We need an air-driven grab for getting things back out of drains: stones, dropped tools, bits of broken pipe. It would go in our catalogue for drain-cleaning firms and small plumbing contractors, who push it down the pipe on a stiff air hose and haul it back on a rope. They work alone out of a van, so they have to be able to change whatever does the gripping from the outside with hand tools. Plan on 300 a year. It's a mid-priced tool: people will pay for one that lasts, but not for show.

It has to work in 125 mm drain pipe (about 118 mm bore) and travel round 45-degree bends. It should take objects from about 10 to 60 mm across, lift 7 kg, and press with 30 N at each gripping tip on 6 bar. Supply is filtered air at 6 bar, 8 at most, through one hose. The handle at the far end has a valve that vents the line, and shutting it must make the grab let go, so a snagged one can be pulled back. The hose ends in the usual European DN 7.2 coupling, so we need the matching plug. Test pressure is 12 bar. The rope comes with a small shackle that needs a 12 mm opening, and that point must stand 2 kN, pulled straight back or in line with the load. Keep the whole thing under 0.7 kg. It lives in sewage and grit, and should do about 20 grabs a working day for ten years.

We have our own lathes, mills and assembly bench, and the usual outside firms for castings, forgings, mouldings, sheet work, springs, rubber, heat treatment and finishing, plus the normal pneumatics and fastener suppliers.

# The design

**What the drain and the air allow**

The pipe sets the envelope: 118 mm bore with the grab open, and a body short and slim enough for a 45-degree bend. The air sets the force. With 6 bar and 30 N at every tip, the cylinder, the levers and the return force have to be settled together. Venting must release, so air closes the grab and something else opens it. Ten years at 20 grabs a day is about 50,000 strokes.

**How many claws, and which way the air pushes**

Two jaws let a round stone roll out sideways. Four would hold it better, but each claw costs about 155 N at the piston, and four would need some 825 N with spring and seals. A 40 mm cylinder gives 699 N at 6 bar. I take three.

Each claw is a lever on a pivot 22 mm from the axis, with its short arm pointing inward. Pulling the inner end back closes the tip, so the air must act on the front of the piston. I could put the pivots near the centre and the short arms outside. A plain pushing piston would then do, with its whole face at work. But the drive pin would stand outside the claw's heel and block it from coming out, and the brief wants claws changed from outside. So the piston pulls.

A second air line for opening is ruled out by the single hose. A spring opens the claws.

**The grip, worked back to the bore**

The tip lies 72 mm from the pivot and the drive pin runs 14 mm from it. Thirty newtons at the tip is 2.16 N m. At the shut end the three claws ask 444 N of the stem, or about 466 N with an estimate for friction. The spring then pushes back with 164 N and the seals drag about 40 N with the air on: 670 N in all.

The working area is π/4 × (40² − 10² − 4²) = 1,166 mm², less stem and feed tube, which gives 699 N at 6 bar. A 38 mm bore would give 626 N and fail. So the bore is 40 mm and the housing 55 mm across, which leaves a 7.5 mm wall for the cap's M3 screws.

**Claws that open, shut and come off**

Each claw ends in an open fork that straddles a 3 mm pin in the stem's head. A 7.3 mm stroke turns it 29 degrees. The open tips lie on a 77 mm circle, enough for a 60 mm stone. Shut, they stop 1.9 mm from the axis; the 5 mm plates would touch at 1.4 mm. Six teeth and a hooked tip hold what friction won't.

A claw turns on a 4.5 mm shoulder screw across its slot in the cap. Take that screw out with the line vented at the handle and the claw slides outward off its pin. A vee at the fork's mouth and 45-degree flares on the stem's slots lead the new one in. Closed links would need a second joint undone inside the head.

The claws are stainless 420, laser-cut and hardened.

**Getting air to the front of the piston**

A drilling along the housing wall would need a cross-drilling from the rear and a plug. Instead, air runs from the inlet through a 4 mm feed tube into the piston's hub, up the hollow stem and out ahead of the piston. The tube floats in an O-ring at each end, so it can follow a piston that an uneven grip has cocked. Its 2.4 mm bore and the stem's, 4.5 mm² each, are the smallest sections on the way; the stem's two 2 mm outlets have 6.3 mm² together.

**The opening spring**

The spring sits round the hub: 2 mm stainless wire, 15 mm outside, 9.8 N/mm. From 37 mm free it gives 92 N at 27.6 mm, claws open, and 164 N at 20.3 mm, claws shut. Solid is 17 mm. Its peak shear stress is 8 × 164 × 13 / (π × 2³) × 1.22, about 828 MPa. That is high, so it is shot-peened. A stronger spring would take directly from the grip.

**Keeping grit out**

The claw slots are open to sewage, so the cylinder is closed by its own cover behind the cap. From the dirty side the stem meets a wiper, then an acetal bush, then an O-ring. The stem's head keeps 1.9 mm from the cap's roof and 0.9 mm from the wiper's lip at the ends of its stroke, so sand has somewhere to go.

The room behind the piston has to breathe. It does so only through two sintered 20 µm plugs in the rear cone, which each grip blows clear.

**Neck and rope**

A stiff head right on a stiff supply hose would fight every bend. I put 122 mm of free 6 × 14 mm braided hose between head and plug; in a 45-degree bend it curves at about 155 mm radius. It is crimped on barbed tails. The rope takes the haul instead of the hose, through a bought M6 eye bolt in the solid cone. The bolt leans 30 degrees outward, so the pull lies about 15 degrees off its shank with a load in the claws and 30 degrees off when straight back.

**Making 300 a year**

At this volume casting tools don't pay. Housing, cover, cap and piston are turned from 6061-T6 bar and milled or drilled where needed, and the cap is anodised. Housing and cap come to about 60 cm³: 160 g in aluminium against 480 g in stainless, which would break the mass limit. Stem, feed tube and hose fittings are turned from 316. Screws, pins, seals, hose, plug, eye and breathers are bought.

**Putting it together, and taking it apart**

The stem, with its pins pressed in, goes into the open back of the cap. The claws slide in fully open and get their pivot screws. The cover goes over the stem and the piston screws on behind it. This cartridge enters the housing and three M3 screws hold it. The spring goes in from the rear, then the neck screws in with the feed tube and its ring. The inlet's thread has 11 mm of travel and the spring only 9.4 mm of preload, so the thread catches before the spring is loaded, and lets go after it is free.

**Check against the brief**

- 118 mm bore: met. The open claws measure 101 mm across.
- 45-degree bends: met by geometry with the claws shut, so it goes in with the air on. The head fits a 69 mm circle, eye included, and is 151 mm long; even a mitred bend would pass 280 mm at that width. Coming back round a bend with the claws open, or with a 60 mm object, is to be tested, as is pushing through the flexible neck.
- Objects of 10 to 60 mm: met, with tip circles of 4 mm shut and 77 mm open.
- 30 N per tip at 6 bar: to be tested. On paper it takes 670 of the 693 N left behind the non-return valve at the handle, a thin margin that a drop in the line uses up. If a tip falls short, the bore must grow.
- 7 kg: met in a straight pull for what the teeth bite or hook. Even on one claw, 69 N × 22 mm is 1.5 N m against 2.16. Missed for a smooth wet bar: 3 × 30 N × 0.3 holds under 3 kg. Holding 7 kg that way takes 69 / (3 × 0.3) = 77 N a tip and a bore of about 56 mm, at a cost in mass and price, so I ask the buyer: is 2.7 kg enough for smooth tools? If not, the head has to be worked out anew round a housing of about 71 mm, with claws, pins and pivots for 77 N a tip, and its way through the bends with it.
- Release on venting: to be tested. Seals that have stood may need an estimated 84 N to break away, and the spring has only 92 N left as the claws reach fully open. If they stick, a stronger spring is needed, and a wider bore with it, as the grip can spare only 23 N.
- 12 bar: met by calculation. The cover pushes with 1,414 N, or 471 N a screw, below the roughly 1.7 kN that each is tightened to. Every head is still to be proof-tested.
- 8 bar supply: covered by that sum for pressure. Pins and forks have yet to be worked out for the piston's 932 N.
- 2 kN on the rope: to be tested. The ring is estimated at 810 MPa, which is why the eye is forged 17-4 PH. A straight pull also bends the shank with 1 kN × 12.5 mm = 12.5 N m; how much of that the collar takes has to be worked out.
- 12 mm opening: met as drawn, a 16 mm ring less 4 mm of wire. Nothing is to spare, so the eye must be ordered with 12 mm as its least.
- DN 7.2 plug: met, bought to that European profile.
- Under 0.7 kg: met on the estimate of 0.55 kg, without the non-return valve, which stays at the handle; to be weighed.
- Claws changed from outside: met, one screw each, with a 2.5 mm hexagon key.
- Sewage and grit: to be tested, above all the wiper, the filters and the claws, whose 420 resists rust less well than 316. The housing's bore is bare aluminium and draws in filtered sewage as the claws open; if it corrodes, it must be anodised.
- Ten years: to be tested. The spring is the piece to watch: its fatigue life between 464 and 828 MPa has to be worked out.
- Mid price: not costed; quotes must settle it before release.

Two points remain open. The eye stands 7 mm outside the head and can catch on a joint. If it does so in trials, the housing needs ramps beside it. And a grab that loses its air drops its load, which is the price of letting go when snagged. That price needn't be paid when the compressor or its line fails: a bought non-return valve comes in the box, threaded G1/4 as such handles usually are, and is screwed in on the compressor's side of the handle's valve. On the grab's side it would keep the line from venting, so the instructions show its place. It keeps the claws shut, for how long is to be tested, and shutting the handle still vents them. It is a kind that opens at 0.05 bar, which costs 6 N of the piston's pull; one that needs 0.3 bar would take 35 N, and only 29 N is to spare. Unplugging the compressor doesn't free the claws, so the instructions say to shut the handle before touching them. A tear below the handle would still drop the load. I ask the buyer whether it may, since a catch against that would also hold on to a snag. The model has the 40 mm bore, not the larger one that smooth tools of 7 kg would need.

design.py (build123d, millimetres) builds the pieces and their assembly, and ends with product, the parts list, where each made piece names the folder of its shop programs. Its other words: bodies: what moves as one, the first standing still; joins: how the copies of a body hold; joints: a tree, each at 0 in the pose drawn; flexible: thin and springy; stops: copies that meet at the end of a range; loops: pins that close a linkage; springs: their two ends; order: each copy with the way it comes from, and how far; show: about six seconds of the product at work; stands: false if it is held, hung or bolted down; mounted: what a wall, door or bench holds; set: formed after fitting; along: threaded on before the wire is fixed; flexes: a piece that bends as the hinge; in_place: wound, tied or threaded where it sits; yearly: how many are made in a year; spec: the ratings, loads, sizes and flows of such a product; drives: what moves each axis; tools: tool points with their payload. Part 1 of 2:

FILE: design.py
"""Air-driven three-claw gripper that pulls foreign objects out of drains.

Air comes through the plug, the flexible neck and a feed tube to the front of the piston, and drives it back. Three pins
in the head of the stem lie in the forked heels of the claws and pull them shut. When the line is vented, the spring
opens them again. The head's pieces are built along z, claws toward +z, with z = 0 at the back of the cap.
"""

import math

from build123d import *


CLAW_COUNT = 3
CLAW_ANGLES = [k * 360 / CLAW_COUNT for k in range(CLAW_COUNT)]
SCREW_ANGLES = [a + 180 / CLAW_COUNT for a in CLAW_ANGLES]
EDGE = 0.3  # broken edges
LEAD_IN = 0.5  # on the piston's hub, the barbed tails, the crimp sleeves and the pivot screws' heads

# Threads: G1/4 to ISO 228 in the plug, metric elsewhere
G14_D, G14_PITCH = 13.157, 1.337
M3_D, M3_CORE, M3_CLEAR = 3, 2.5, 3.2
M6_D, M6_CORE, M6_PITCH = 6, 5, 1
M8_D, M8_CORE, M8_PITCH = 8, 7, 1  # fine
INLET_D, INLET_PITCH = 20, 1.5

# Housing
HEAD_D = 55
HOUSING_FRONT, CONE_START, HOUSING_BACK = -2, -21.5, -39
BACK_D = 29
CONE_BLEND = 3
CONE_ANGLE = math.degrees(math.atan((HEAD_D - BACK_D) / 2 / (CONE_START - HOUSING_BACK)))
BORE_D = 40  # H8
BORE_FLOOR = -21.5  # the ring that stops the piston just before the claws' tips meet
BORE_LEAD_L, BORE_LEAD_R = 1.1, 0.4  # 20 degrees, for the O-rings
SUMP_D, SUMP_FLOOR = 35, -22
SCREW_CIRCLE_R = 24
CAP_SCREW_L = 16
CAP_TAP_DEPTH, CAP_DRILL_DEPTH = 8.5, 10.5

# Breathers: the spring's room breathes only through two sintered filters, sunk in the cone. Every grip blows them
# clear; either one is enough, and with both screwed out the room is rinsed through
BREATHER_ANGLES, BREATHER_Z = (290, 355), -31
BREATHER_L, BREATHER_SUNK, BREATHER_BORE, BREATHER_FILTER_T, BREATHER_SLOT = 4.5, 0.5, 5.5, 1.5, 1
BREATHER_TAP_DEPTH, BREATHER_DRILL_DEPTH = 6.5, 8
VENT_D, VENT_R, VENT_DEPTH = 3, 15, 3.5  # from the sump to each breather

# Rope eye: an M6 eye bolt in the solid cone behind the cylinder, its collar seated all round. The shank leans outward, so that
# the rope pulls in the ring's plane, 15 degrees off the shank with a load in the claws and 30 degrees when straight back.
EYE_ANGLE, EYE_RING_R, EYE_WIRE = 147, 8, 4
EYE_SEAT_R, EYE_SEAT_Z, EYE_LEAN, EYE_HEIGHT = 18.3, -30, 30, 12.5  # the ring's centre stands so high above the seat
EYE_COLLAR_D, EYE_COLLAR_L, EYE_SHANK_L = 10, 2, 8
EYE_SPOT_D, EYE_DISH_D, EYE_DISH_ROUND = 11, 22, 10  # the dish lets the eye turn as it is screwed in
EYE_TAP_DEPTH, EYE_DRILL_DEPTH = 11.5, 13  # right through into the sump; the threadlocker seals it

# Cap
CAP_D, CAP_H, CAP_ROUND = 54, 20.5, 7
CAVITY_D, CAVITY_H = 36.5, 18
SLOT_W, SLOT_FLOOR_R = 5.4, 18
POCKET_W, POCKET_FLOOR = 6.3, 7.5
PIVOT_R, PIVOT_Z = 22, 8.5
PIVOT_D, PIVOT_PLAY = 4.5, 0.04  # stripper bolt 4.5 x 10 with M3
PIVOT_HEAD_D, PIVOT_HEAD_H, PIVOT_KEY = 7, 3, 2.5
PIVOT_SHOULDER_L, PIVOT_SHOULDER_EDGE, PIVOT_THREAD_L = 10, 0.1, 6
PIVOT_BORE_D, PIVOT_SEAT = 7.4, 5  # counterbore, and its floor's distance from the middle of the slot
PIVOT_TRIM, PIVOT_TRIM_FLOOR = 0.8, 2  # takes the feather edge off the counterbore's mouth
PIVOT_REAM_DEPTH, PIVOT_TAP_DEPTH = 9.9, 18.5  # from that floor; the shoulder tightens on a ledge of 7 mm2, at 140 MPa

# Cylinder cover: its rim is the narrow band between housing and cap. From the front, it holds wiper, bush and stem ring.
COVER_FRONT, COVER_BACK = 1.5, -6
COVER_DISH_D, COVER_DISH_FLOOR = 33, 0.5  # room for sand behind the stem's head
COVER_BOSS_D, COVER_BOSS_END = 15.6, -9.6
SPIGOT_PLAY = 0.06
COVER_BORE = 10.3
SEAL_CORD, SEAL_GROOVE_W = 1.5, 2  # O-rings of cover, stem and feed tube
COVER_RING_BORE, COVER_GROOVE_D, COVER_GROOVE_Z = 37, 37.6, -5.2
STEM_GROOVE_D, STEM_GROOVE_Z = 12.65, -8.8  # 12% squeeze

# Stem wiper 10 x 16 x 3/4, for a 16 H8 seat: its lip scrapes the stem before that enters bush and ring
STEM_D, STEM_PLAY = 10, 0.1
WIPER_SEAT_D, WIPER_GRIP, WIPER_L, WIPER_H = 16, 0.1, 3, 4
WIPER_LIP_D, WIPER_LIP_T, WIPER_BORE = 9.6, 0.4, 11.6
WIPER_Z = COVER_DISH_FLOOR - WIPER_L

# Stem bush: its barb snaps into a groove at the floor of its seat
BUSH_SEAT_D, BUSH_PLAY, BUSH_L = 13, 0.04, 3.5
BUSH_NOSE_D, BUSH_NOSE_L, BUSH_BARB_D, BUSH_BARB_L = 12.6, 1, 13.3, 1.4
BUSH_GROOVE_D, BUSH_GROOVE_W = 13.4, 1.5
BUSH_Z = WIPER_Z - BUSH_L

# Piston: the feed tube slides through a ring in the end of its hub
STROKE = 7.3
PISTON_D = 39.7
PISTON_FRONT, PISTON_BACK = COVER_BACK, BORE_FLOOR + STROKE
PISTON_DISH_D, PISTON_DISH_DEPTH = 34, 0.8  # lets the air onto the whole face
PISTON_WELL_D, STEM_SHOULDER = 18, -12
HUB_D, HUB_END, HUB_FLOOR, HUB_TAP_END = 10.4, -33, -29, -23  # the stud's 3 kN put 35 MPa of hoop stress in the hub
HUB_BORE, HUB_GROOVE_Z = 4.4, -31.8
SPANNER_HOLE_D, SPANNER_HOLE_DEPTH, SPANNER_HOLE_R = 3, 3, 13
RING_BORE, RING_CORD = 36, 2
RING_GROOVE_D, RING_GROOVE_W, RING_GROOVE_Z = 36.45, 2.7, -9.7  # 11% squeeze
BAND_W, BAND_T, BAND_GAP, BAND_GROOVE_Z = 2.5, 1.5, 1.5, -13.3
BAND_GROOVE_D, BAND_GROOVE_W = 36.9, 2.6

# Inlet piece, with the spring's pocket. Its thread is longer than the spring's preload, so it goes in and out unloaded
INLET_L, INLET_RELIEF_D, INLET_RELIEF_L, INLET_TAP_END = 13.5, 17.8, 4.5, -23.2
PILOT_D, PILOT_PLAY, PILOT_L, PILOT_DEPTH = 20.2, 0.04, 2, 2.5  # centres the pocket on the cylinder
SPRING_POCKET_D, POCKET_END = 15.6, -43
SEAT_D, SEAT_BORE, SEAT_T = 15, 5.3, 1.2  # the spring's seat, an ISO 7093 M5 washer
SPRING_FLOOR = POCKET_END + SEAT_T

# Feed tube: it floats in a ring at each end, with its collar loose under the spring's seat. It follows the piston when an uneven
# grip cocks that, and bears nothing; both ends have one diameter, so the air doesn't push it either way
TUBE_D, TUBE_BORE, TUBE_TIP, TUBE_END = 4, 2.4, -29, -47
TUBE_COLLAR_D, TUBE_COLLAR_T, TUBE_RECESS_D, TUBE_RECESS_DEPTH = 7.4, 0.8, 8, 1
TUBE_COLLAR_Z = POCKET_END - (TUBE_RECESS_DEPTH + TUBE_COLLAR_T) / 2
TUBE_GROOVE_D, TUBE_GROOVE_Z = 6.6, POCKET_END - TUBE_RECESS_DEPTH - SEAL_GROOVE_W  # 13% squeeze
TUBE_HOLE_END = -47.5

# Return spring, shot-peened, ends closed and ground, 9.8 N/mm: 92 N with the claws open and 164 N with them shut, 3.3 short of solid.
# The greased rings and the wiper drag 28 N, and three times that when they break away after standing
SPRING_OD, SPRING_WIRE, SPRING_COILS, SPRING_FREE = 15, 2, 6.5, 37
SPRING_FITTED = PISTON_BACK - SPRING_FLOOR

# Stem with its three-armed head
HEEL_ARM = 14  # from the pivot to the line on which the drive pin travels
HEEL_ANGLE = 17.5  # the fork leans forward so far with the claws open
PIN_D, PIN_L, PIN_HOLE_D = 3, 12, 2.98  # m6, about 0.02 tight as reamed; pressed in greased, with a spacer in the slot
PIN_R = PIVOT_R - HEEL_ARM
PIN_Z = PIVOT_Z + HEEL_ARM * math.tan(math.radians(HEEL_ANGLE))
CLAW_SWING = HEEL_ANGLE + math.degrees(math.atan((PIVOT_Z + STROKE - PIN_Z) / HEEL_ARM))
STEM_HEAD_D, STEM_HEAD_T = 25, 6.4
STEM_ARM_ROOT = 3  # radius between two arms
STEM_SLOT_W, STEM_SLOT_R, STEM_SLOT_CORNER = 5.8, 4.5, 1.5  # deep enough for the forks' prongs to clear the round corners
STEM_SLOT_RUNOUT = 0.2  # the slots run on so far into the shank, where the wiper doesn't reach
STEM_FLARE_R, STEM_FLARE_L = 10.6, 2  # each slot opens at 45 degrees, so that a claw's heel turns the stem into line
STEM_NECK_D, STEM_NECK_Z, STEM_LEAD_L = 9.6, -9.2, 0.7  # the air holes lie clear of the seal
STEM_END, STEM_RELIEF_D, STEM_RELIEF_L = -21, 6.6, 2  # 29 mm2 at the relief, which yields at 8 N m
AIR_HOLE_D, AIR_HOLE_Z, STEM_DRILL_END = 2, -10.2, -8.5

# Claw, open. Each point is (distance from the head's axis, z, radius of the rounding there).
CLAW_T = 5
CLAW_BACK = [(23.4, 3.2, 4), (50.3, 41.5, 48), (50.3, 65, 52), (46.8, 79.5, 7.5), (37.4, 79.3, 0.35)]
CLAW_HOOK = [(42, 76.7, 4.2), (42.4, 70.6, 1.6)]
CLAW_TEETH = [(35.1, 66.7), (34.9, 58.6), (33.8, 50.8), (31.6, 43.2), (28.1, 36), (23.6, 29.6)]  # tip to root
CLAW_GULLETS = [(45.8, 63.5), (45.3, 54.6), (43.3, 45.8), (40.2, 37.3), (36.1, 29.5)]  # where the flanks would meet
TOOTH_R, GULLET_R = 0.5, 2.3
CLAW_THROAT = [(28.7, 24.2, 2.8), (20.5, 14.1, 5)]
FORK_REACH, FORK_TIP_W, FORK_TIP_R = 16, 6.8, 0.5
FORK_MOUTH_W, FORK_MOUTH_L, FORK_MOUTH_R = 5, 2.5, 0.3  # a vee that leads the pin in
FORK_W, FORK_ROOT = 3.15, 13.4  # the slot, and the centre of its round end from the pivot

# Neck
HOSE_D, HOSE_BORE = 14, 6
AIRWAY_D = 4
STUD_L, RELIEF_D, RELIEF_L = 10, 11.2, 2.2
HEX_AF, HEX_L = 22, 7
LOCK_D, LOCK_L, RIB_D, RIB_L = 9.2, 2.6, 10.6, 1.5  # the sleeve's collar is crimped in behind the rib
BARB_D, BARB_END = 6.4, 22
BARB_GROOVE_D, BARB_GROOVE_W, BARB_PITCH, BARB_FIRST, BARB_COUNT = 5.8, 2, 3.5, 6.5, 4
SLEEVE_L, SLEEVE_D, SLEEVE_AF, SLEEVE_FLATS = 24, 18, 17.3, 8  # the crimping dies leave eight flats
SLEEVE_BORE, SLEEVE_COLLAR_L = 12.8, 2.5  # as crimped
SLEEVE_MOUTH_D, SLEEVE_NOSE_D, SLEEVE_MOUTH_L = 14.8, 16.6, 2
HOSE_START = LOCK_L + RIB_L  # from the hexagon
# Quick-coupling plug, European profile DN 7.2, with a G1/4 socket
PLUG_AF, PLUG_HEX_L, PLUG_THREAD_L, PLUG_BORE = 17, 14, 10.5, 7.2
PLUG_NIPPLE = [(12, 0), (12, 8), (9.4, 9.3), (9.4, 11.7), (12, 13), (12, 14.5), (10, 16), (10, 20.5), (9, 21)]  # (d, from the hexagon)
WASHER_D, WASHER_BORE, WASHER_T = 18.7, 14, 1.5  # bonded seal for G1/4; its rubber lip is not drawn apart

AXIS_HEIGHT = 30.5
NECK_RUN, NECK_SIDE, NECK_DROP = 120, 15.5, 14.7  # from sleeve to sleeve; the free hose is 122 long
TAIL_YAW, TAIL_PITCH = 1, 7.5
EYE_TURN, FRONT_HEX_TURN, REAR_HEX_TURN, PLUG_TURN = 10, 25, 20, 40  # where their threads come tight

HEAD = Location(Plane(origin=(0, 0, AXIS_HEIGHT), x_dir=(0, 0, 1), z_dir=(0, -1, 0)))
NECK_START = Vector(0, 0, HOUSING_BACK - HEX_L - SLEEVE_L)
NECK_END = NECK_START + Vector(-NECK_DROP, -NECK_SIDE, -NECK_RUN)
TAIL_WAY = Vector(-math.tan(math.radians(TAIL_PITCH)), -math.tan(math.radians(TAIL_YAW)), -1).normalized()
TAIL = Location(Plane(origin=NECK_END + TAIL_WAY * (SLEEVE_L + HEX_L), x_dir=Vector(0, 1, 0).cross(TAIL_WAY), z_dir=TAIL_WAY))

BOTTOM = (Align.CENTER, Align.CENTER, Align.MIN)
TOP = (Align.CENTER, Align.CENTER, Align.MAX)


def half_section(points):
    """The half section of a turned piece, from points (diameter, z)."""
    with BuildSketch(Plane.XZ) as section:
        Polygon(*[(d / 2, z) for d, z in points], align=None)
    return section.sketch


def drill_point(d):
    """Length of a 140 degree drill's point."""
    return d / 2 / math.tan(math.radians(70))


def blind_hole(d, depth):
    """A drilled hole from z = 0 down, with the drill's point."""
    with BuildPart() as hole:
        revolve(half_section([(0, 0), (d, 0), (d, -depth), (0, -depth - drill_point(d))]), Axis.Z)
    return hole.part


def tapped_hole(d, core, tap_depth, drill_depth):
    with BuildPart() as hole:
        add(blind_hole(core, drill_depth))
        Cylinder(d / 2, tap_depth, align=TOP)
    return hole.part


def pivot_place(angle):
    """The floor of a pivot's counterbore; z points out of it."""
    return Rot(0, 0, angle) * Pos(PIVOT_R, -PIVOT_SEAT, PIVOT_Z) * Rot(90, 0, 0)


def eye_place():
    """The eye bolt's seat; z points out of it."""
    return Rot(0, 0, EYE_ANGLE) * Pos(EYE_SEAT_R, 0, EYE_SEAT_Z) * Rot(0, 180 - EYE_LEAN, 0)


def breather_place(angle):
    """The mouth of a breather's hole; z stands square on the cone."""
    r = HEAD_D / 2 - (CONE_START - BREATHER_Z) * math.tan(math.radians(CONE_ANGLE))
    return Rot(0, 0, angle) * Pos(r, 0, BREATHER_Z) * Rot(0, 90 + CONE_ANGLE, 0)


def across_corners(af):
    return af / math.cos(math.radians(30))


def groove(d, outside, z, w):
    """The half section of a groove that begins at z."""
    return half_section([(d, z), (outside, z), (outside, z + w), (d, z + w)])


def eye_dish():
    with BuildPart() as dish:
        Cylinder(EYE_DISH_D / 2, EYE_DISH_D, align=BOTTOM)
        fillet(dish.edges().sort_by(Axis.Z)[0], EYE_DISH_ROUND)
    return dish.part


def make_housing():
    core, pilot = INLET_D - INLET_PITCH, HOUSING_BACK + PILOT_DEPTH
    with BuildPart() as housing:
        revolve(half_section([(0, HOUSING_BACK), (BACK_D, HOUSING_BACK), (HEAD_D, CONE_START), (HEAD_D, HOUSING_FRONT - EDGE),
                              (HEAD_D - 2 * EDGE, HOUSING_FRONT), (0, HOUSING_FRONT)]), Axis.Z)
        fillet(housing.edges().filter_by(GeomType.CIRCLE).group_by(Axis.Z)[1], CONE_BLEND)
        # cylinder, sump, and the thread and pilot of the inlet piece
        revolve(half_section([(0, HOUSING_FRONT), (BORE_D + 2 * BORE_LEAD_R, HOUSING_FRONT), (BORE_D, HOUSING_FRONT - BORE_LEAD_L), (BORE_D, BORE_FLOOR),
                              (SUMP_D, BORE_FLOOR), (SUMP_D, SUMP_FLOOR), (core, SUMP_FLOOR), (core, INLET_TAP_END), (INLET_D, INLET_TAP_END), (INLET_D, pilot),
                              (PILOT_D, pilot), (PILOT_D, HOUSING_BACK + EDGE), (PILOT_D + 2 * EDGE, HOUSING_BACK), (0, HOUSING_BACK)]), Axis.Z, mode=Mode.SUBTRACT)
        with Locations(*[breather_place(a) for a in BREATHER_ANGLES]):
            add(tapped_hole(M8_D, M8_CORE, BREATHER_TAP_DEPTH, BREATHER_DRILL_DEPTH), mode=Mode.SUBTRACT)
        with Locations(*[Rot(0, 0, a) * Pos(VENT_R, 0, SUMP_FLOOR) for a in BREATHER_ANGLES]):
            add(blind_hole(VENT_D, VENT_DEPTH), mode=Mode.SUBTRACT)
        with Locations((0, 0, HOUSING_FRONT)), PolarLocations(SCREW_CIRCLE_R, CLAW_COUNT, SCREW_ANGLES[0]):
            add(tapped_hole(M3_D, M3_CORE, CAP_TAP_DEPTH, CAP_DRILL_DEPTH), mode=Mode.SUBTRACT)
        with Locations(eye_place()):
            with Locations((0, 0, EYE_HEIGHT - EYE_DISH_ROUND)):
                add(eye_dish(), mode=Mode.SUBTRACT)
            Cylinder(EYE_SPOT_D / 2, EYE_HEIGHT, align=BOTTOM, mode=Mode.SUBTRACT)
            add(tapped_hole(M6_D, M6_CORE, EYE_TAP_DEPTH, EYE_DRILL_DEPTH), mode=Mode.SUBTRACT)
    return housing.part


def make_cap():
    with BuildPart() as cap:
        Cylinder(CAP_D / 2, CAP_H, align=BOTTOM)
        fillet(cap.edges().sort_by(Axis.Z)[-1], CAP_ROUND)
        Cylinder(CAVITY_D / 2, CAVITY_H, align=BOTTOM, mode=Mode.SUBTRACT)
        chamfer(cap.edges().filter_by(GeomType.CIRCLE).group_by(Axis.Z)[0], EDGE)
        # claw slots
        with PolarLocations(SLOT_FLOOR_R, CLAW_COUNT):
            Box(CAP_D / 2, SLOT_W, CAP_H, align=(Align.MIN, Align.CENTER, Align.MIN), mode=Mode.SUBTRACT)
        # open pockets for the screws, midway between the slots
        with BuildSketch(Plane.XY.offset(POCKET_FLOOR)):
            with PolarLocations(SCREW_CIRCLE_R + POCKET_W / 2, CLAW_COUNT, SCREW_ANGLES[0]):
                SlotCenterToCenter(POCKET_W, POCKET_W)
        extrude(amount=CAP_H, mode=Mode.SUBTRACT)
        with PolarLocations(SCREW_CIRCLE_R, CLAW_COUNT, SCREW_ANGLES[0]):
            Hole(M3_CLEAR / 2)
        # pivots: counterbored, reamed across the slot, tapped beyond it and drilled right through
        with Locations(*[pivot_place(a) for a in CLAW_ANGLES]):
            Cylinder(PIVOT_BORE_D / 2, CAP_D / 2, align=BOTTOM, mode=Mode.SUBTRACT)
            with Locations((PIVOT_TRIM, 0, PIVOT_TRIM_FLOOR)):
                Cylinder(PIVOT_BORE_D / 2, CAP_D / 2, align=BOTTOM, mode=Mode.SUBTRACT)
            Cylinder(PIVOT_D / 2, PIVOT_REAM_DEPTH, align=TOP, mode=Mode.SUBTRACT)
            Cylinder(M3_D / 2, PIVOT_TAP_DEPTH, align=TOP, mode=Mode.SUBTRACT)
            Cylinder(M3_CORE / 2, CAP_D / 2, align=TOP, mode=Mode.SUBTRACT)
    return cap.part


def cover_seats():
    """Points of the cover's half section, from the front inward: dish, the wiper's seat and the bush's seat."""
    return [(COVER_DISH_D, COVER_FRONT), (COVER_DISH_D - 2 * (COVER_FRONT - COVER_DISH_FLOOR), COVER_DISH_FLOOR),
            (WIPER_SEAT_D + 2 * EDGE, COVER_DISH_FLOOR), (WIPER_SEAT_D, COVER_DISH_FLOOR - EDGE), (WIPER_SEAT_D, WIPER_Z),
            (BUSH_SEAT_D + 2 * EDGE, WIPER_Z), (BUSH_SEAT_D, WIPER_Z - EDGE), (BUSH_SEAT_D, BUSH_Z), (COVER_BORE, BUSH_Z)]


def make_cylinder_cover():
    front_d, back_d = CAVITY_D - SPIGOT_PLAY, BORE_D - SPIGOT_PLAY
    with BuildPart() as cover:
        revolve(half_section([*cover_seats(), (COVER_BORE, COVER_BOSS_END), (COVER_BOSS_D - 2 * EDGE, COVER_BOSS_END), (COVER_BOSS_D, COVER_BOSS_END + EDGE),
                              (COVER_BOSS_D, COVER_BACK), (back_d - 2 * EDGE, COVER_BACK), (back_d, COVER_BACK + EDGE), (back_d, HOUSING_FRONT),
                              (HEAD_D - 2 * EDGE, HOUSING_FRONT), (HEAD_D, HOUSING_FRONT + EDGE), (HEAD_D, -EDGE), (HEAD_D - 2 * EDGE, 0),
                              (front_d, 0), (front_d, COVER_FRONT - EDGE), (front_d - 2 * EDGE, COVER_FRONT)]), Axis.Z)
        revolve(groove(COVER_GROOVE_D, BORE_D, COVER_GROOVE_Z, SEAL_GROOVE_W), Axis.Z, mode=Mode.SUBTRACT)
        revolve(groove(STEM_D, STEM_GROOVE_D, STEM_GROOVE_Z, SEAL_GROOVE_W), Axis.Z, mode=Mode.SUBTRACT)
        revolve(groove(STEM_D, BUSH_GROOVE_D, BUSH_Z, BUSH_GROOVE_W), Axis.Z, mode=Mode.SUBTRACT)
        with PolarLocations(SCREW_CIRCLE_R, CLAW_COUNT, SCREW_ANGLES[0]):
            Hole(M3_CLEAR / 2)
    return cover.part


def make_stem_bush():
    outside, bore = BUSH_SEAT_D - BUSH_PLAY, STEM_D + STEM_PLAY
    with BuildPart() as bush:
        revolve(half_section([(bore, 0), (BUSH_NOSE_D, 0), (BUSH_BARB_D, BUSH_NOSE_L), (BUSH_BARB_D, BUSH_BARB_L), (outside, BUSH_BARB_L), (outside, BUSH_L), (bore, BUSH_L)]), Axis.Z)
        chamfer(bush.edges().group_by(Axis.Z)[-1].sort_by(SortBy.RADIUS)[0], EDGE)
    return bush.part


def make_piston():
    dish = PISTON_FRONT - PISTON_DISH_DEPTH
    with BuildPart() as piston:
        revolve(half_section([(0, HUB_END), (HUB_D - 2 * LEAD_IN, HUB_END), (HUB_D, HUB_END + LEAD_IN), (HUB_D, PISTON_BACK),
                              (PISTON_D - 2 * EDGE, PISTON_BACK), (PISTON_D, PISTON_BACK + EDGE), (PISTON_D, PISTON_FRONT - EDGE),
                              (PISTON_D - 2 * EDGE, PISTON_FRONT), (0, PISTON_FRONT)]), Axis.Z)
        revolve(groove(RING_GROOVE_D, BORE_D, RING_GROOVE_Z, RING_GROOVE_W), Axis.Z, mode=Mode.SUBTRACT)
        revolve(groove(BAND_GROOVE_D, BORE_D, BAND_GROOVE_Z, BAND_GROOVE_W), Axis.Z, mode=Mode.SUBTRACT)
        # dish, well, the stem's thread, room for the feed tube's tip, and its way in
        revolve(half_section([(0, PISTON_FRONT), (PISTON_DISH_D, PISTON_FRONT), (PISTON_DISH_D, dish), (PISTON_WELL_D, dish), (PISTON_WELL_D, STEM_SHOULDER),
                              (M8_D, STEM_SHOULDER), (M8_D, HUB_TAP_END), (M8_CORE, HUB_TAP_END), (M8_CORE, HUB_FLOOR), (HUB_BORE, HUB_FLOOR),
                              (HUB_BORE, HUB_END + LEAD_IN), (HUB_BORE + 2 * LEAD_IN, HUB_END), (0, HUB_END)]), Axis.Z, mode=Mode.SUBTRACT)
        revolve(groove(TUBE_D, TUBE_GROOVE_D, HUB_GROOVE_Z, SEAL_GROOVE_W), Axis.Z, mode=Mode.SUBTRACT)
        # for a pin spanner
        with Locations(Pos(0, 0, PISTON_BACK) * Rot(180, 0, 0)), PolarLocations(SPANNER_HOLE_R, 2):
            add(blind_hole(SPANNER_HOLE_D, SPANNER_HOLE_DEPTH), mode=Mode.SUBTRACT)
    return piston.part


def stem_slots():
    with BuildSketch() as slots:
        with PolarLocations(STEM_SLOT_R, CLAW_COUNT):
            RectangleRounded(STEM_HEAD_D, STEM_SLOT_W, STEM_SLOT_CORNER, align=(Align.MIN, Align.CENTER))
    return slots.sketch


def stem_head_outline():
    """Three arms with flat cheeks, each slotted for a claw's fork."""
    with BuildSketch() as head:
        with PolarLocations(0, CLAW_COUNT):
            Rectangle(STEM_HEAD_D, PIN_L, align=(Align.MIN, Align.CENTER))
        fillet(head.vertices().sort_by_distance((0, 0, 0))[:CLAW_COUNT], STEM_ARM_ROOT)
        Circle(STEM_HEAD_D / 2, mode=Mode.INTERSECT)
        add(stem_slots(), mode=Mode.SUBTRACT)
        with PolarLocations(STEM_FLARE_R + STEM_FLARE_L / 2, CLAW_COUNT):
            Trapezoid(STEM_SLOT_W + 2 * STEM_FLARE_L, STEM_FLARE_L, 45, rotation=90, mode=Mode.SUBTRACT)
    return head.sketch


def pin_place(angle):
    """The mouth of a drive pin's hole; z runs into it."""
    return Rot(0, 0, angle) * Pos(PIN_R, PIN_L / 2, PIN_Z) * Rot(90, 0, 0)


def make_stem():
    head_back = PIN_Z - STEM_HEAD_T / 2
    with BuildPart() as stem:
        with BuildSketch(Plane.XY.offset(head_back)):
            add(stem_head_outline())
        extrude(amount=STEM_HEAD_T)
        revolve(half_section([(0, head_back), (STEM_D, head_back), (STEM_D, STEM_NECK_Z + STEM_LEAD_L), (STEM_NECK_D, STEM_NECK_Z), (STEM_NECK_D, STEM_SHOULDER),
                              (M8_D, STEM_SHOULDER), (M8_D, STEM_END + M8_PITCH * 0.7), (M8_D - M8_PITCH * 1.4, STEM_END), (0, STEM_END)]), Axis.Z)
        revolve(groove(STEM_RELIEF_D, STEM_D, STEM_SHOULDER - STEM_RELIEF_L, STEM_RELIEF_L), Axis.Z, mode=Mode.SUBTRACT)
        with BuildSketch(Plane.XY.offset(head_back)):
            add(stem_slots())
        extrude(amount=-STEM_SLOT_RUNOUT, mode=Mode.SUBTRACT)
        # the air's way through the stud and out in front of the piston
        with Locations(Pos(0, 0, STEM_END) * Rot(180, 0, 0)):
            add(blind_hole(TUBE_BORE, STEM_DRILL_END - STEM_END), mode=Mode.SUBTRACT)
        with Locations(Pos(0, 0, AIR_HOLE_Z) * Rot(0, 90, 0)):
            Cylinder(AIR_HOLE_D / 2, STEM_D, mode=Mode.SUBTRACT)
        with Locations(*[pin_place(a) for a in CLAW_ANGLES]):
            Cylinder(PIN_HOLE_D / 2, PIN_L, align=BOTTOM, mode=Mode.SUBTRACT)
            Cone(PIN_HOLE_D / 2 + EDGE, PIN_HOLE_D / 2, EDGE, align=BOTTOM, mode=Mode.SUBTRACT)
    return stem.part


def on_fork(along, across):
    """A point of the heel, from the pivot: along the fork, and across it toward the front."""
    a = math.radians(HEEL_ANGLE)
    return (-along * math.cos(a) + across * math.sin(a), along * math.sin(a) + across * math.cos(a))


def claw_outline():
    """The claw about its pivot: x outward, y forward."""
    teeth = [(*CLAW_TEETH[0], TOOTH_R)]
    for gullet, tooth in zip(CLAW_GULLETS, CLAW_TEETH[1:]):
        teeth += [(*gullet, GULLET_R), (*tooth, TOOTH_R)]
    corners = [(r - PIVOT_R, z - PIVOT_Z, radius) for r, z, radius in CLAW_BACK + CLAW_HOOK + teeth + CLAW_THROAT]
    prong = [(FORK_TIP_W / 2, FORK_TIP_R), (FORK_MOUTH_W / 2, FORK_MOUTH_R)]
    corners += [(*on_fork(FORK_REACH, across), radius) for across, radius in prong]
    corners += [(*on_fork(FORK_REACH - FORK_MOUTH_L, 0), FORK_MOUTH_R)]
    corners += [(*on_fork(FORK_REACH, -across), radius) for across, radius in reversed(prong)]
    with BuildSketch() as outline:
        Polygon(*[(x, y) for x, y, _ in corners], align=None)
        for x, y, radius in corners:
            fillet(outline.vertices().sort_by_distance((x, y, 0))[0], radius)
    return outline.sketch


def make_claw():
    with BuildPart() as claw:
        extrude(claw_outline(), CLAW_T, dir=(0, 0, 1))
        Hole(PIVOT_D / 2)
        with BuildSketch():
            with Locations(on_fork(FORK_REACH, 0)):
                SlotCenterToCenter(2 * (FORK_REACH - FORK_ROOT), FORK_W, rotation=-HEEL_ANGLE)
        extrude(amount=CLAW_T, mode=Mode.SUBTRACT)
    return claw.part


def make_return_spring():
    with BuildPart() as spring:
        Cylinder(SPRING_OD / 2, SPRING_FITTED, align=BOTTOM)
        Hole(SPRING_OD / 2 - SPRING_WIRE)
    return spring.part


def hexagon_chamfers(af, z0, z1):
    """Points of a half section that take the corners off a hexagon at 30 degrees, from z0 up to z1."""
    corner = across_corners(af) + EDGE
    drop = (corner - af + EDGE) / 2 * math.tan(math.radians(30))
    return [(af - EDGE, z0), (corner, z0 + drop), (corner, z1 - drop), (af - EDGE, z1)]


def hose_fitting(thread_d, pitch, length, relief_d, relief_l):
    """A barbed tail, a hexagon and a threaded stud; z = 0 is the hexagon's face at the stud."""
    end, rib = -HEX_L - BARB_END, -HEX_L - LOCK_L
    with BuildPart() as fitting:
        revolve(half_section([(0, end), (BARB_D - 2 * LEAD_IN, end), (BARB_D, end + 3 * LEAD_IN), (BARB_D, rib - RIB_L), (RIB_D, rib - RIB_L), (RIB_D, rib),
                              (LOCK_D, rib), (LOCK_D, -HEX_L), *hexagon_chamfers(HEX_AF, -HEX_L, 0), (relief_d, 0), (relief_d, relief_l),
                              (thread_d, relief_l), (thread_d, length - 0.7 * pitch), (thread_d - 1.4 * pitch, length), (0, length)]), Axis.Z)
        with BuildSketch(Plane.XY.offset(end)):
            RegularPolygon(HEX_AF / 2, 6, major_radius=False)
        extrude(amount=length - end, mode=Mode.INTERSECT)
        for k in range(BARB_COUNT):
            revolve(groove(BARB_GROOVE_D, RIB_D, -HEX_L - BARB_FIRST - k * BARB_PITCH - BARB_GROOVE_W, BARB_GROOVE_W), Axis.Z, mode=Mode.SUBTRACT)
        Hole(AIRWAY_D / 2)
    return fitting.part


def make_hose_insert():
    return hose_fitting(G14_D, G14_PITCH, STUD_L, RELIEF_D, RELIEF_L)


def pilot_points():
    d = PILOT_D - PILOT_PLAY
    return [(d - 2 * EDGE, PILOT_L), (d, PILOT_L - EDGE), (d, 0)]


def tube_seat():
    """Points of the inlet piece's half section behind the spring's pocket: the recess for the feed tube's collar, and its ring's seat."""
    recess = POCKET_END - TUBE_RECESS_DEPTH
    points = [(TUBE_RECESS_D, POCKET_END), (TUBE_RECESS_D, recess), (TUBE_GROOVE_D + EDGE, recess), (TUBE_GROOVE_D, recess - EDGE), (TUBE_GROOVE_D, TUBE_GROOVE_Z)]
    return [(d, z - HOUSING_BACK) for d, z in points]


def make_inlet_piece():
    floor, ring = POCKET_END - HOUSING_BACK, TUBE_GROOVE_Z - HOUSING_BACK
    with BuildPart() as inlet:
        add(hose_fitting(INLET_D, INLET_PITCH, INLET_L, INLET_RELIEF_D, INLET_RELIEF_L))
        revolve(half_section([(0, PILOT_L), *pilot_points(), (0, 0)]), Axis.Z)
        revolve(half_section([(0, INLET_L), (SPRING_POCKET_D + 2 * EDGE, INLET_L), (SPRING_POCKET_D, INLET_L - EDGE), (SPRING_POCKET_D, floor),
                              *tube_seat(), (0, ring)]), Axis.Z, mode=Mode.SUBTRACT)
        with Locations((0, 0, ring)):
            add(blind_hole(HUB_BORE, TUBE_GROOVE_Z - TUBE_HOLE_END), mode=Mode.SUBTRACT)
    return inlet.part


def make_feed_tube():
    nose_d, collar_front = TUBE_D - 2 * BORE_LEAD_R, TUBE_COLLAR_Z + TUBE_COLLAR_T
    with BuildPart() as tube:
        revolve(half_section([(TUBE_BORE, TUBE_END), (nose_d, TUBE_END), (TUBE_D, TUBE_END + BORE_LEAD_L), (TUBE_D, TUBE_COLLAR_Z), (TUBE_COLLAR_D, TUBE_COLLAR_Z),
                              (TUBE_COLLAR_D, collar_front), (TUBE_D, collar_front), (TUBE_D, TUBE_TIP - BORE_LEAD_L), (nose_d, TUBE_TIP), (TUBE_BORE, TUBE_TIP)]), Axis.Z)
    return tube.part


def make_crimp_sleeve():
    """As crimped; the collar lies at z = 0 and the mouth points to -z."""
    with BuildPart() as sleeve:
        revolve(half_section([(LOCK_D, 0), (SLEEVE_D - 4 * LEAD_IN, 0), (SLEEVE_D, -2 * LEAD_IN), (SLEEVE_D, SLEEVE_MOUTH_L - SLEEVE_L), (SLEEVE_NOSE_D, -SLEEVE_L),
                              (SLEEVE_MOUTH_D, -SLEEVE_L), (SLEEVE_BORE, SLEEVE_MOUTH_L - SLEEVE_L), (SLEEVE_BORE, -SLEEVE_COLLAR_L), (LOCK_D, -SLEEVE_COLLAR_L)]), Axis.Z)
        with BuildSketch():
            RegularPolygon(SLEEVE_AF / 2, SLEEVE_FLATS, major_radius=False)
        extrude(amount=-SLEEVE_L, mode=Mode.INTERSECT)
    return sleeve.part


# Bought pieces


def neck_line():
    """The middle of the free hose."""
    return Edge.make_bezier(NECK_START, NECK_START - Vector(0, 0, NECK_RUN / 3), NECK_END - TAIL_WAY * (NECK_RUN / 3), NECK_END)


def make_neck_hose():
    held = SLEEVE_L - HOSE_START
    squeezed = half_section([(HOSE_BORE, 0), (HOSE_D, 0), (HOSE_D, EDGE), (SLEEVE_BORE, SLEEVE_MOUTH_L), (SLEEVE_BORE, held), (HOSE_BORE, held)])
    with BuildPart() as end:
        revolve(squeezed, Axis.Z)
    with BuildPart() as hose:
        with BuildSketch(Plane(origin=NECK_START)):
            Circle(HOSE_D / 2)
            Circle(HOSE_BORE / 2, mode=Mode.SUBTRACT)
        sweep(path=neck_line())
        with Locations(Pos(NECK_START), TAIL * Pos(0, 0, -HEX_L - SLEEVE_L)):
            add(end.part)
    return hose.part


def make_coupling_plug():
    with BuildPart() as plug:
        revolve(half_section([(G14_D, 0), *hexagon_chamfers(PLUG_AF, 0, PLUG_HEX_L), *[(d, PLUG_HEX_L + z) for d, z in PLUG_NIPPLE],
                              (PLUG_BORE, PLUG_HEX_L + PLUG_NIPPLE[-1][1]), (PLUG_BORE, PLUG_THREAD_L + 1), (G14_D, PLUG_THREAD_L)]), Axis.Z)
        with BuildSketch():
            RegularPolygon(PLUG_AF / 2, 6, major_radius=False)
        extrude(amount=PLUG_HEX_L + PLUG_NIPPLE[-1][1], mode=Mode.INTERSECT)
    return plug.part


def make_sealing_washer():
    with BuildPart() as washer:
        Cylinder(WASHER_D / 2, WASHER_T, align=BOTTOM)
        Hole(WASHER_BORE / 2)
    return washer.part


def make_spring_seat():
    with BuildPart() as seat:
        Cylinder(SEAT_D / 2, SEAT_T, align=BOTTOM)
        Hole(SEAT_BORE / 2)
    return seat.part


def make_rope_eye():
    tip, neck = 0.6 * M6_PITCH, EYE_HEIGHT - EYE_RING_R
    with BuildPart() as eye:
        revolve(half_section([(0, -EYE_SHANK_L), (M6_D - 2 * tip, -EYE_SHANK_L), (M6_D, tip - EYE_SHANK_L), (M6_D, 0), (EYE_COLLAR_D, 0),
                              (EYE_COLLAR_D, EYE_COLLAR_L), (M6_D, neck), (0, neck)]), Axis.Z)
        with Locations((0, 0, EYE_HEIGHT)):
            Torus(EYE_RING_R, EYE_WIRE / 2, rotation=(90, 0, 0))
    return eye.part


def make_breather():
    """A slotted, threaded sleeve with a sintered disc across it, whose pores are not drawn"""
    with BuildPart() as breather:
        Cylinder(M8_D / 2, BREATHER_L, align=TOP)
        chamfer(breather.edges().filter_by(GeomType.CIRCLE), EDGE)
        Cylinder(BREATHER_BORE / 2, BREATHER_SLOT, align=TOP, mode=Mode.SUBTRACT)
        Box(BREATHER_SLOT, M8_D, BREATHER_SLOT, align=TOP, mode=Mode.SUBTRACT)
        with Locations((0, 0, -BREATHER_SLOT - BREATHER_FILTER_T)):
            Cylinder(BREATHER_BORE / 2, BREATHER_L, align=TOP, mode=Mode.SUBTRACT)
    return breather.part


def make_stem_wiper():
    """Its steel case and its lip are drawn as one"""
    outside = WIPER_SEAT_D + WIPER_GRIP
    with BuildPart() as wiper:
        revolve(half_section([(WIPER_BORE, 0), (outside - 2 * EDGE, 0), (outside, EDGE), (outside, WIPER_L), (WIPER_BORE + 2 * WIPER_LIP_T, WIPER_L),
                              (WIPER_LIP_D + 2 * WIPER_LIP_T, WIPER_H), (WIPER_LIP_D, WIPER_H), (WIPER_LIP_D, WIPER_H - WIPER_LIP_T), (WIPER_BORE, WIPER_L / 2)]), Axis.Z)
    return wiper.part


def socket_screw(points, key, depth):
    """A screw from its half section, with a hexagon socket in its top."""
    with BuildPart() as screw:
        revolve(half_section(points), Axis.Z)
        with BuildSketch(Plane.XY.offset(max(z for _, z in points))):
            RegularPolygon(key / 2, 6, major_radius=False)
        extrude(amount=-depth, mode=Mode.SUBTRACT)
    return screw.part


def make_pivot_screw():
    d, edge, end = PIVOT_D - PIVOT_PLAY, PIVOT_SHOULDER_EDGE, -PIVOT_SHOULDER_L - PIVOT_THREAD_L
    return socket_screw([(0, end), (M3_D - 2 * EDGE, end), (M3_D, end + EDGE), (M3_D, -PIVOT_SHOULDER_L), (d - 2 * edge, -PIVOT_SHOULDER_L), (d, edge - PIVOT_SHOULDER_L),
                         (d, 0), (PIVOT_HEAD_D, 0), (PIVOT_HEAD_D, PIVOT_HEAD_H - LEAD_IN), (PIVOT_HEAD_D - 2 * LEAD_IN, PIVOT_HEAD_H), (0, PIVOT_HEAD_H)], PIVOT_KEY, 1.8)


def make_cap_screw():
    """ISO 7380 M3"""
    return socket_screw([(0, -CAP_SCREW_L), (M3_D - 2 * EDGE, -CAP_SCREW_L), (M3_D, EDGE - CAP_SCREW_L), (M3_D, 0), (5.7, 0), (5.7, 0.35), (5, 0.95), (4, 1.4), (2.8, 1.65), (0, 1.65)], 2, 1.1)


def make_drive_pin():
    with BuildPart() as pin:
        Cylinder(PIN_D / 2, PIN_L, align=BOTTOM)
        chamfer(pin.edges().filter_by(GeomType.CIRCLE), EDGE)
    return pin.part


def o_ring(bore, cord):
    with BuildPart() as ring:
        Torus((bore + cord) / 2, cord / 2)
    return ring.part


def make_piston_ring():
    return o_ring(RING_BORE, RING_CORD)


def make_cover_ring():
    return o_ring(COVER_RING_BORE, SEAL_CORD)


def make_stem_ring():
    return o_ring(STEM_D, SEAL_CORD)


def make_tube_ring():
    return o_ring(TUBE_D, SEAL_CORD)


def make_guide_band():
    with BuildPart() as band:
        Cylinder(BAND_GROOVE_D / 2 + BAND_T, BAND_W, align=BOTTOM)
        Hole(BAND_GROOVE_D / 2)
        Box(BORE_D, BAND_GAP, BAND_W, align=(Align.MIN, Align.CENTER, Align.MIN), mode=Mode.SUBTRACT)
    return band.part


def head_point(r, z, angle=0):
    """A point of the head in the product's frame."""
    return list((HEAD * Rot(0, 0, angle) * Pos(r, 0, z)).position)


def head_way(way):
    """A direction of the head in the product's frame."""
    return list((HEAD * Pos(way)).position - HEAD.position)

if __name__ == "__main__":
    claw, pivot_screw, cap_screw, drive_pin = make_claw(), make_pivot_screw(), make_cap_screw(), make_drive_pin()
    sleeve, breather, tube_ring = make_crimp_sleeve(), make_breather(), make_tube_ring()
    assembly = Compound(children=[
        HEAD * make_housing(),  # Housing-1
        *[HEAD * breather_place(a) * Pos(0, 0, -BREATHER_SUNK) * breather for a in BREATHER_ANGLES],  # Breather
        HEAD * make_cylinder_cover(),  # Cylinder cover-1
        HEAD * Pos(0, 0, COVER_GROOVE_Z + SEAL_GROOVE_W / 2) * make_cover_ring(),  # Cover ring-1
        HEAD * Pos(0, 0, STEM_GROOVE_Z + SEAL_GROOVE_W / 2) * make_stem_ring(),  # Stem ring-1
        HEAD * Pos(0, 0, BUSH_Z) * make_stem_bush(),  # Stem bush-1
        HEAD * Pos(0, 0, WIPER_Z) * make_stem_wiper(),  # Stem wiper-1
        HEAD * make_cap(),  # Cap-1
        *[HEAD * Rot(0, 0, a) * Pos(SCREW_CIRCLE_R, 0, POCKET_FLOOR) * cap_screw for a in SCREW_ANGLES],  # Cap screw
        *[HEAD * Rot(0, 0, a) * Pos(PIVOT_R, CLAW_T / 2, PIVOT_Z) * Rot(90, 0, 0) * claw for a in CLAW_ANGLES],  # Claw
        *[HEAD * pivot_place(a) * Pos(0, 0, PIVOT_SHOULDER_L - PIVOT_REAM_DEPTH) * pivot_screw for a in CLAW_ANGLES],  # Pivot screw
        HEAD * make_piston(),  # Piston-1
        HEAD * Pos(0, 0, RING_GROOVE_Z + RING_GROOVE_W / 2) * make_piston_ring(),  # Piston ring-1
        HEAD * Pos(0, 0, BAND_GROOVE_Z + (BAND_GROOVE_W - BAND_W) / 2) * make_guide_band(),  # Guide band-1
        HEAD * make_stem(),  # Stem-1
        *[HEAD * pin_place(a) * drive_pin for a in CLAW_ANGLES],  # Drive pin
        HEAD * Pos(0, 0, SPRING_FLOOR) * make_return_spring(),  # Return spring-1
        HEAD * Pos(0, 0, POCKET_END) * make_spring_seat(),  # Spring seat-1
        HEAD * eye_place() * Rot(0, 0, EYE_TURN) * make_rope_eye(),  # Rope eye-1
        HEAD * Pos(0, 0, HOUSING_BACK) * Rot(0, 0, FRONT_HEX_TURN) * make_inlet_piece(),  # Inlet piece-1
        HEAD * make_feed_tube(),  # Feed tube-1
        HEAD * Pos(0, 0, TUBE_GROOVE_Z + SEAL_GROOVE_W / 2) * tube_ring,  # Tube ring-1
        HEAD * Pos(0, 0, HUB_GROOVE_Z + SEAL_GROOVE_W / 2) * tube_ring,  # Tube ring-2
        HEAD * Pos(0, 0, HOUSING_BACK - HEX_L) * sleeve,  # Crimp sleeve-1
        HEAD * make_neck_hose(),  # Neck hose-1
        HEAD * TAIL * Pos(0, 0, -HEX_L) * sleeve,  # Crimp sleeve-2
        HEAD * TAIL * Rot(0, 0, REAR_HEX_TURN) * make_hose_insert(),  # Hose insert-1
        HEAD * TAIL * make_sealing_washer(),  # Sealing washer-1
        HEAD * TAIL * Pos(0, 0, WASHER_T) * Rot(0, 0, PLUG_TURN) * make_coupling_plug(),  # Coupling plug-1
    ])


def thread(male, d, pitch, start, end):
    return {"male": male, "d": d, "pitch": pitch, "from": list(start), "to": list(end)}


def tangent(angle):
    """Along a claw's pivot, toward the head of its screw; the claw shuts about this way."""
    return head_way((math.sin(math.radians(angle)), -math.cos(math.radians(angle)), 0))


def along_fork(angle):
    """From a claw's pivot toward its drive pin."""
    return (Vector(head_point(PIN_R, PIN_Z, angle)) - Vector(head_point(PIVOT_R, PIVOT_Z, angle))).normalized()


def out_of(place):
    """The way that a place's z points, in the product's frame."""
    return head_way((place * Pos(0, 0, 1)).position - place.position)


FORWARD, BACKWARD = [0, -1, 0], [0, 1, 0]
TAIL_OUT = head_way(TAIL_WAY)
WORKING_BAR, HIGHEST_BAR, PROOF_BAR = 6, 8, 12
PISTON_AREA = math.pi / 4 * (BORE_D ** 2 - STEM_D ** 2 - TUBE_D ** 2)
PULL, PEAK_PULL = (round(PISTON_AREA * bar / 10) for bar in (WORKING_BAR, HIGHEST_BAR))
TIP_NEWTONS, TIP_ARM = 30, 72  # the rated grip of each claw
CLAWS = list(enumerate(CLAW_ANGLES, 1))
GRIP_POINT = head_point(0, 55)
EYE_CENTRE = (HEAD * eye_place() * Pos(0, 0, EYE_HEIGHT)).position
ROPE_WAYS = [Vector(BACKWARD), (EYE_CENTRE - Vector(GRIP_POINT)).normalized()]  # along the pipe, and in line with a load in the claws

product = {
    "name": "Pneumatic pipe retrieval gripper",
    "yearly": 300,
    "pieces": {
        "Housing": {"folder": "housing", "material": "aluminium 6061-T6", "finish": "aluminium",
                    "threads": [thread(False, INLET_D, INLET_PITCH, (0, 0, HOUSING_BACK + PILOT_DEPTH), (0, 0, INLET_TAP_END)),
                                *[thread(False, M8_D, M8_PITCH, place.position, (place * Pos(0, 0, -BREATHER_TAP_DEPTH)).position) for place in map(breather_place, BREATHER_ANGLES)]]},
        "Cylinder cover": {"folder": "cylinder_cover", "material": "aluminium 6061-T6", "finish": "aluminium"},
        "Cap": {"folder": "cap", "material": "aluminium 6061-T6", "finish": "#1238b4 anodised aluminium"},
        "Claw": {"folder": "claw", "material": "stainless steel 420", "finish": "stainless steel"},
        "Piston": {"folder": "piston", "material": "aluminium 6061-T6", "finish": "aluminium",
                   "threads": [thread(False, M8_D, M8_PITCH, (0, 0, STEM_SHOULDER), (0, 0, HUB_TAP_END))]},
        "Stem": {"folder": "stem", "material": "stainless steel 316", "finish": "stainless steel",
                 "threads": [thread(True, M8_D, M8_PITCH, (0, 0, STEM_SHOULDER - STEM_RELIEF_L), (0, 0, STEM_END))]},
        "Stem bush": {"folder": "stem_bush", "material": "acetal (POM)", "finish": "white plastic"},
        "Return spring": {"folder": "return_spring", "material": "stainless steel 304", "finish": "stainless steel"},
        "Inlet piece": {"folder": "inlet_piece", "material": "stainless steel 316", "finish": "stainless steel",
                        "threads": [thread(True, INLET_D, INLET_PITCH, (0, 0, INLET_RELIEF_L), (0, 0, INLET_L))]},
        "Feed tube": {"folder": "feed_tube", "material": "stainless steel 316", "finish": "stainless steel"},
        "Hose insert": {"folder": "hose_insert", "material": "stainless steel 316", "finish": "stainless steel",
                        "threads": [thread(True, G14_D, G14_PITCH, (0, 0, RELIEF_L), (0, 0, STUD_L))]},
        "Crimp sleeve": {"folder": "crimp_sleeve", "material": "stainless steel 316", "finish": "stainless steel", "set": True},
        "Neck hose": {"bought": "braided pressure hose DN6, 6 x 14, NBR lined, 100 bar", "material": "rubber NBR", "finish": "black rubber", "grams": 30},  # liner, braid and cover as one wall
        "Coupling plug": {"bought": "quick-coupling plug DN 7.2, G1/4 female, stainless", "material": "stainless steel 316", "finish": "stainless steel", "grams": 22,
                          "threads": [thread(False, G14_D, G14_PITCH, (0, 0, 0), (0, 0, PLUG_THREAD_L))]},
        "Sealing washer": {"bought": "bonded sealing washer 14 x 18.7 x 1.5 for G1/4, self-centring, stainless steel and NBR", "material": "stainless steel 316", "finish": "stainless steel", "grams": 1},
        "Rope eye": {"bought": "collared eye bolt M6 x 8, 12 mm eye, forged high-strength stainless 17-4 PH", "material": "stainless steel 316", "finish": "stainless steel", "grams": 8,
                     "threads": [thread(True, M6_D, M6_PITCH, (0, 0, 0), (0, 0, -EYE_SHANK_L))]},
        "Breather": {"bought": "flush breather plug M8 x 1, slotted, with sintered stainless filter 20 um", "material": "stainless steel 316", "finish": "stainless steel", "grams": 1,
                     "threads": [thread(True, M8_D, M8_PITCH, (0, 0, 0), (0, 0, -BREATHER_L))]},
        "Pivot screw": {"bought": "stripper bolt (shoulder screw) 4.5 x 10, M3, hardened stainless", "material": "stainless steel 420", "finish": "stainless steel", "grams": 2.3,
                        "threads": [thread(True, M3_D, 0.5, (0, 0, -PIVOT_SHOULDER_L), (0, 0, -PIVOT_SHOULDER_L - PIVOT_THREAD_L))]},
        "Spring seat": {"bought": "large washer M5, ISO 7093, stainless", "material": "stainless steel 316", "finish": "stainless steel", "grams": 1.5},
        "Stem wiper": {"bought": f"rod wiper {STEM_D} x {WIPER_SEAT_D} x {WIPER_L}/{WIPER_H}, NBR lip in a stainless case", "material": "rubber NBR", "finish": "black rubber", "grams": 1},
        "Cap screw": {"bought": f"ISO7380 M3x{CAP_SCREW_L}", "material": "stainless steel 316", "finish": "stainless steel"},
        "Drive pin": {"bought": f"hardened dowel pin {PIN_D} m6 x {PIN_L}, ISO 8734 C1", "material": "stainless steel 420", "finish": "stainless steel", "grams": 0.7},
        "Piston ring": {"bought": f"ORING {RING_BORE}x{RING_CORD}", "material": "rubber NBR"},
        "Cover ring": {"bought": f"ORING {COVER_RING_BORE}x{SEAL_CORD}", "material": "rubber NBR"},
        "Stem ring": {"bought": f"ORING {STEM_D}x{SEAL_CORD}", "material": "rubber NBR"},
        "Tube ring": {"bought": f"ORING {TUBE_D}x{SEAL_CORD}", "material": "rubber NBR"},
        "Guide band": {"bought": "PTFE guide band 2.5 x 1.5, split", "material": "PTFE", "finish": "brown plastic", "grams": 1, "flexible": True},
    },
    "bodies": {
        "tail": ["Coupling plug-1", "Sealing washer-1", "Hose insert-1", "Crimp sleeve-2", "Neck hose-1"],
        "head": ["Housing-1", "Breather-1", "Breather-2", "Cylinder cover-1", "Cover ring-1", "Stem ring-1", "Stem bush-1", "Stem wiper-1", "Cap-1", "Rope eye-1",
                 "Inlet piece-1", "Feed tube-1", "Tube ring-1", "Spring seat-1", "Crimp sleeve-1", "Return spring-1",
                 *[f"{name}-{k}" for name in ("Cap screw", "Pivot screw") for k, _ in CLAWS]],
        "piston": ["Piston-1", "Piston ring-1", "Tube ring-2", "Guide band-1", "Stem-1", *[f"Drive pin-{k}" for k, _ in CLAWS]],
        **{f"claw {k}": [f"Claw-{k}"] for k, _ in CLAWS},
    },
    # Tightened to, in N m: pivot screws 0.6, cap screws 1, breathers 1.5, piston 5, eye 5, plug 15, inlet piece 25.
    "joins": [
        ["Stem bush-1", "Cylinder cover-1", "snap"],
        ["Stem wiper-1", "Cylinder cover-1", "press"],
        *[[f"Drive pin-{k}", "Stem-1", "press"] for k, _ in CLAWS],
        ["Crimp sleeve-1", "Inlet piece-1", "crimp"], ["Crimp sleeve-1", "Neck hose-1", "crimp"],
        ["Crimp sleeve-2", "Hose insert-1", "crimp"], ["Crimp sleeve-2", "Neck hose-1", "crimp"],
    ],
    "joints": [
        # the hose bends this far in any plane, along its whole length
        {"name": "neck", "type": "hinge", "on": "tail", "moves": "head", "at": list((HEAD * Pos(neck_line() @ 0.5)).position), "axis": [0, 0, 1],
         "range": [-90, 90], "flexes": "Neck hose-1"},
        {"name": "piston", "type": "slide", "on": "head", "moves": "piston", "at": head_point(0, PISTON_FRONT), "axis": BACKWARD, "range": [0, STROKE]},
        *[{"name": f"claw {k}", "type": "hinge", "on": "head", "moves": f"claw {k}", "at": head_point(PIVOT_R, PIVOT_Z, a), "axis": tangent(a),
           "range": [0, round(CLAW_SWING, 2)]} for k, a in CLAWS],
    ],
    "stops": [
        {"joint": "piston", "at": 0, "between": ["Piston-1", "Cylinder cover-1"]},
        {"joint": "piston", "at": STROKE, "between": ["Piston-1", "Housing-1"]},
    ],
    "loops": [{"between": [f"claw {k}", "piston"], "type": "slot", "at": head_point(PIN_R, PIN_Z, a), "axis": tangent(a),
               "along": list(along_fork(a))} for k, a in CLAWS],
    "springs": [{"copy": "Return spring-1", "from": ["head", head_point(0, SPRING_FLOOR)], "to": ["piston", head_point(0, PISTON_BACK)]}],
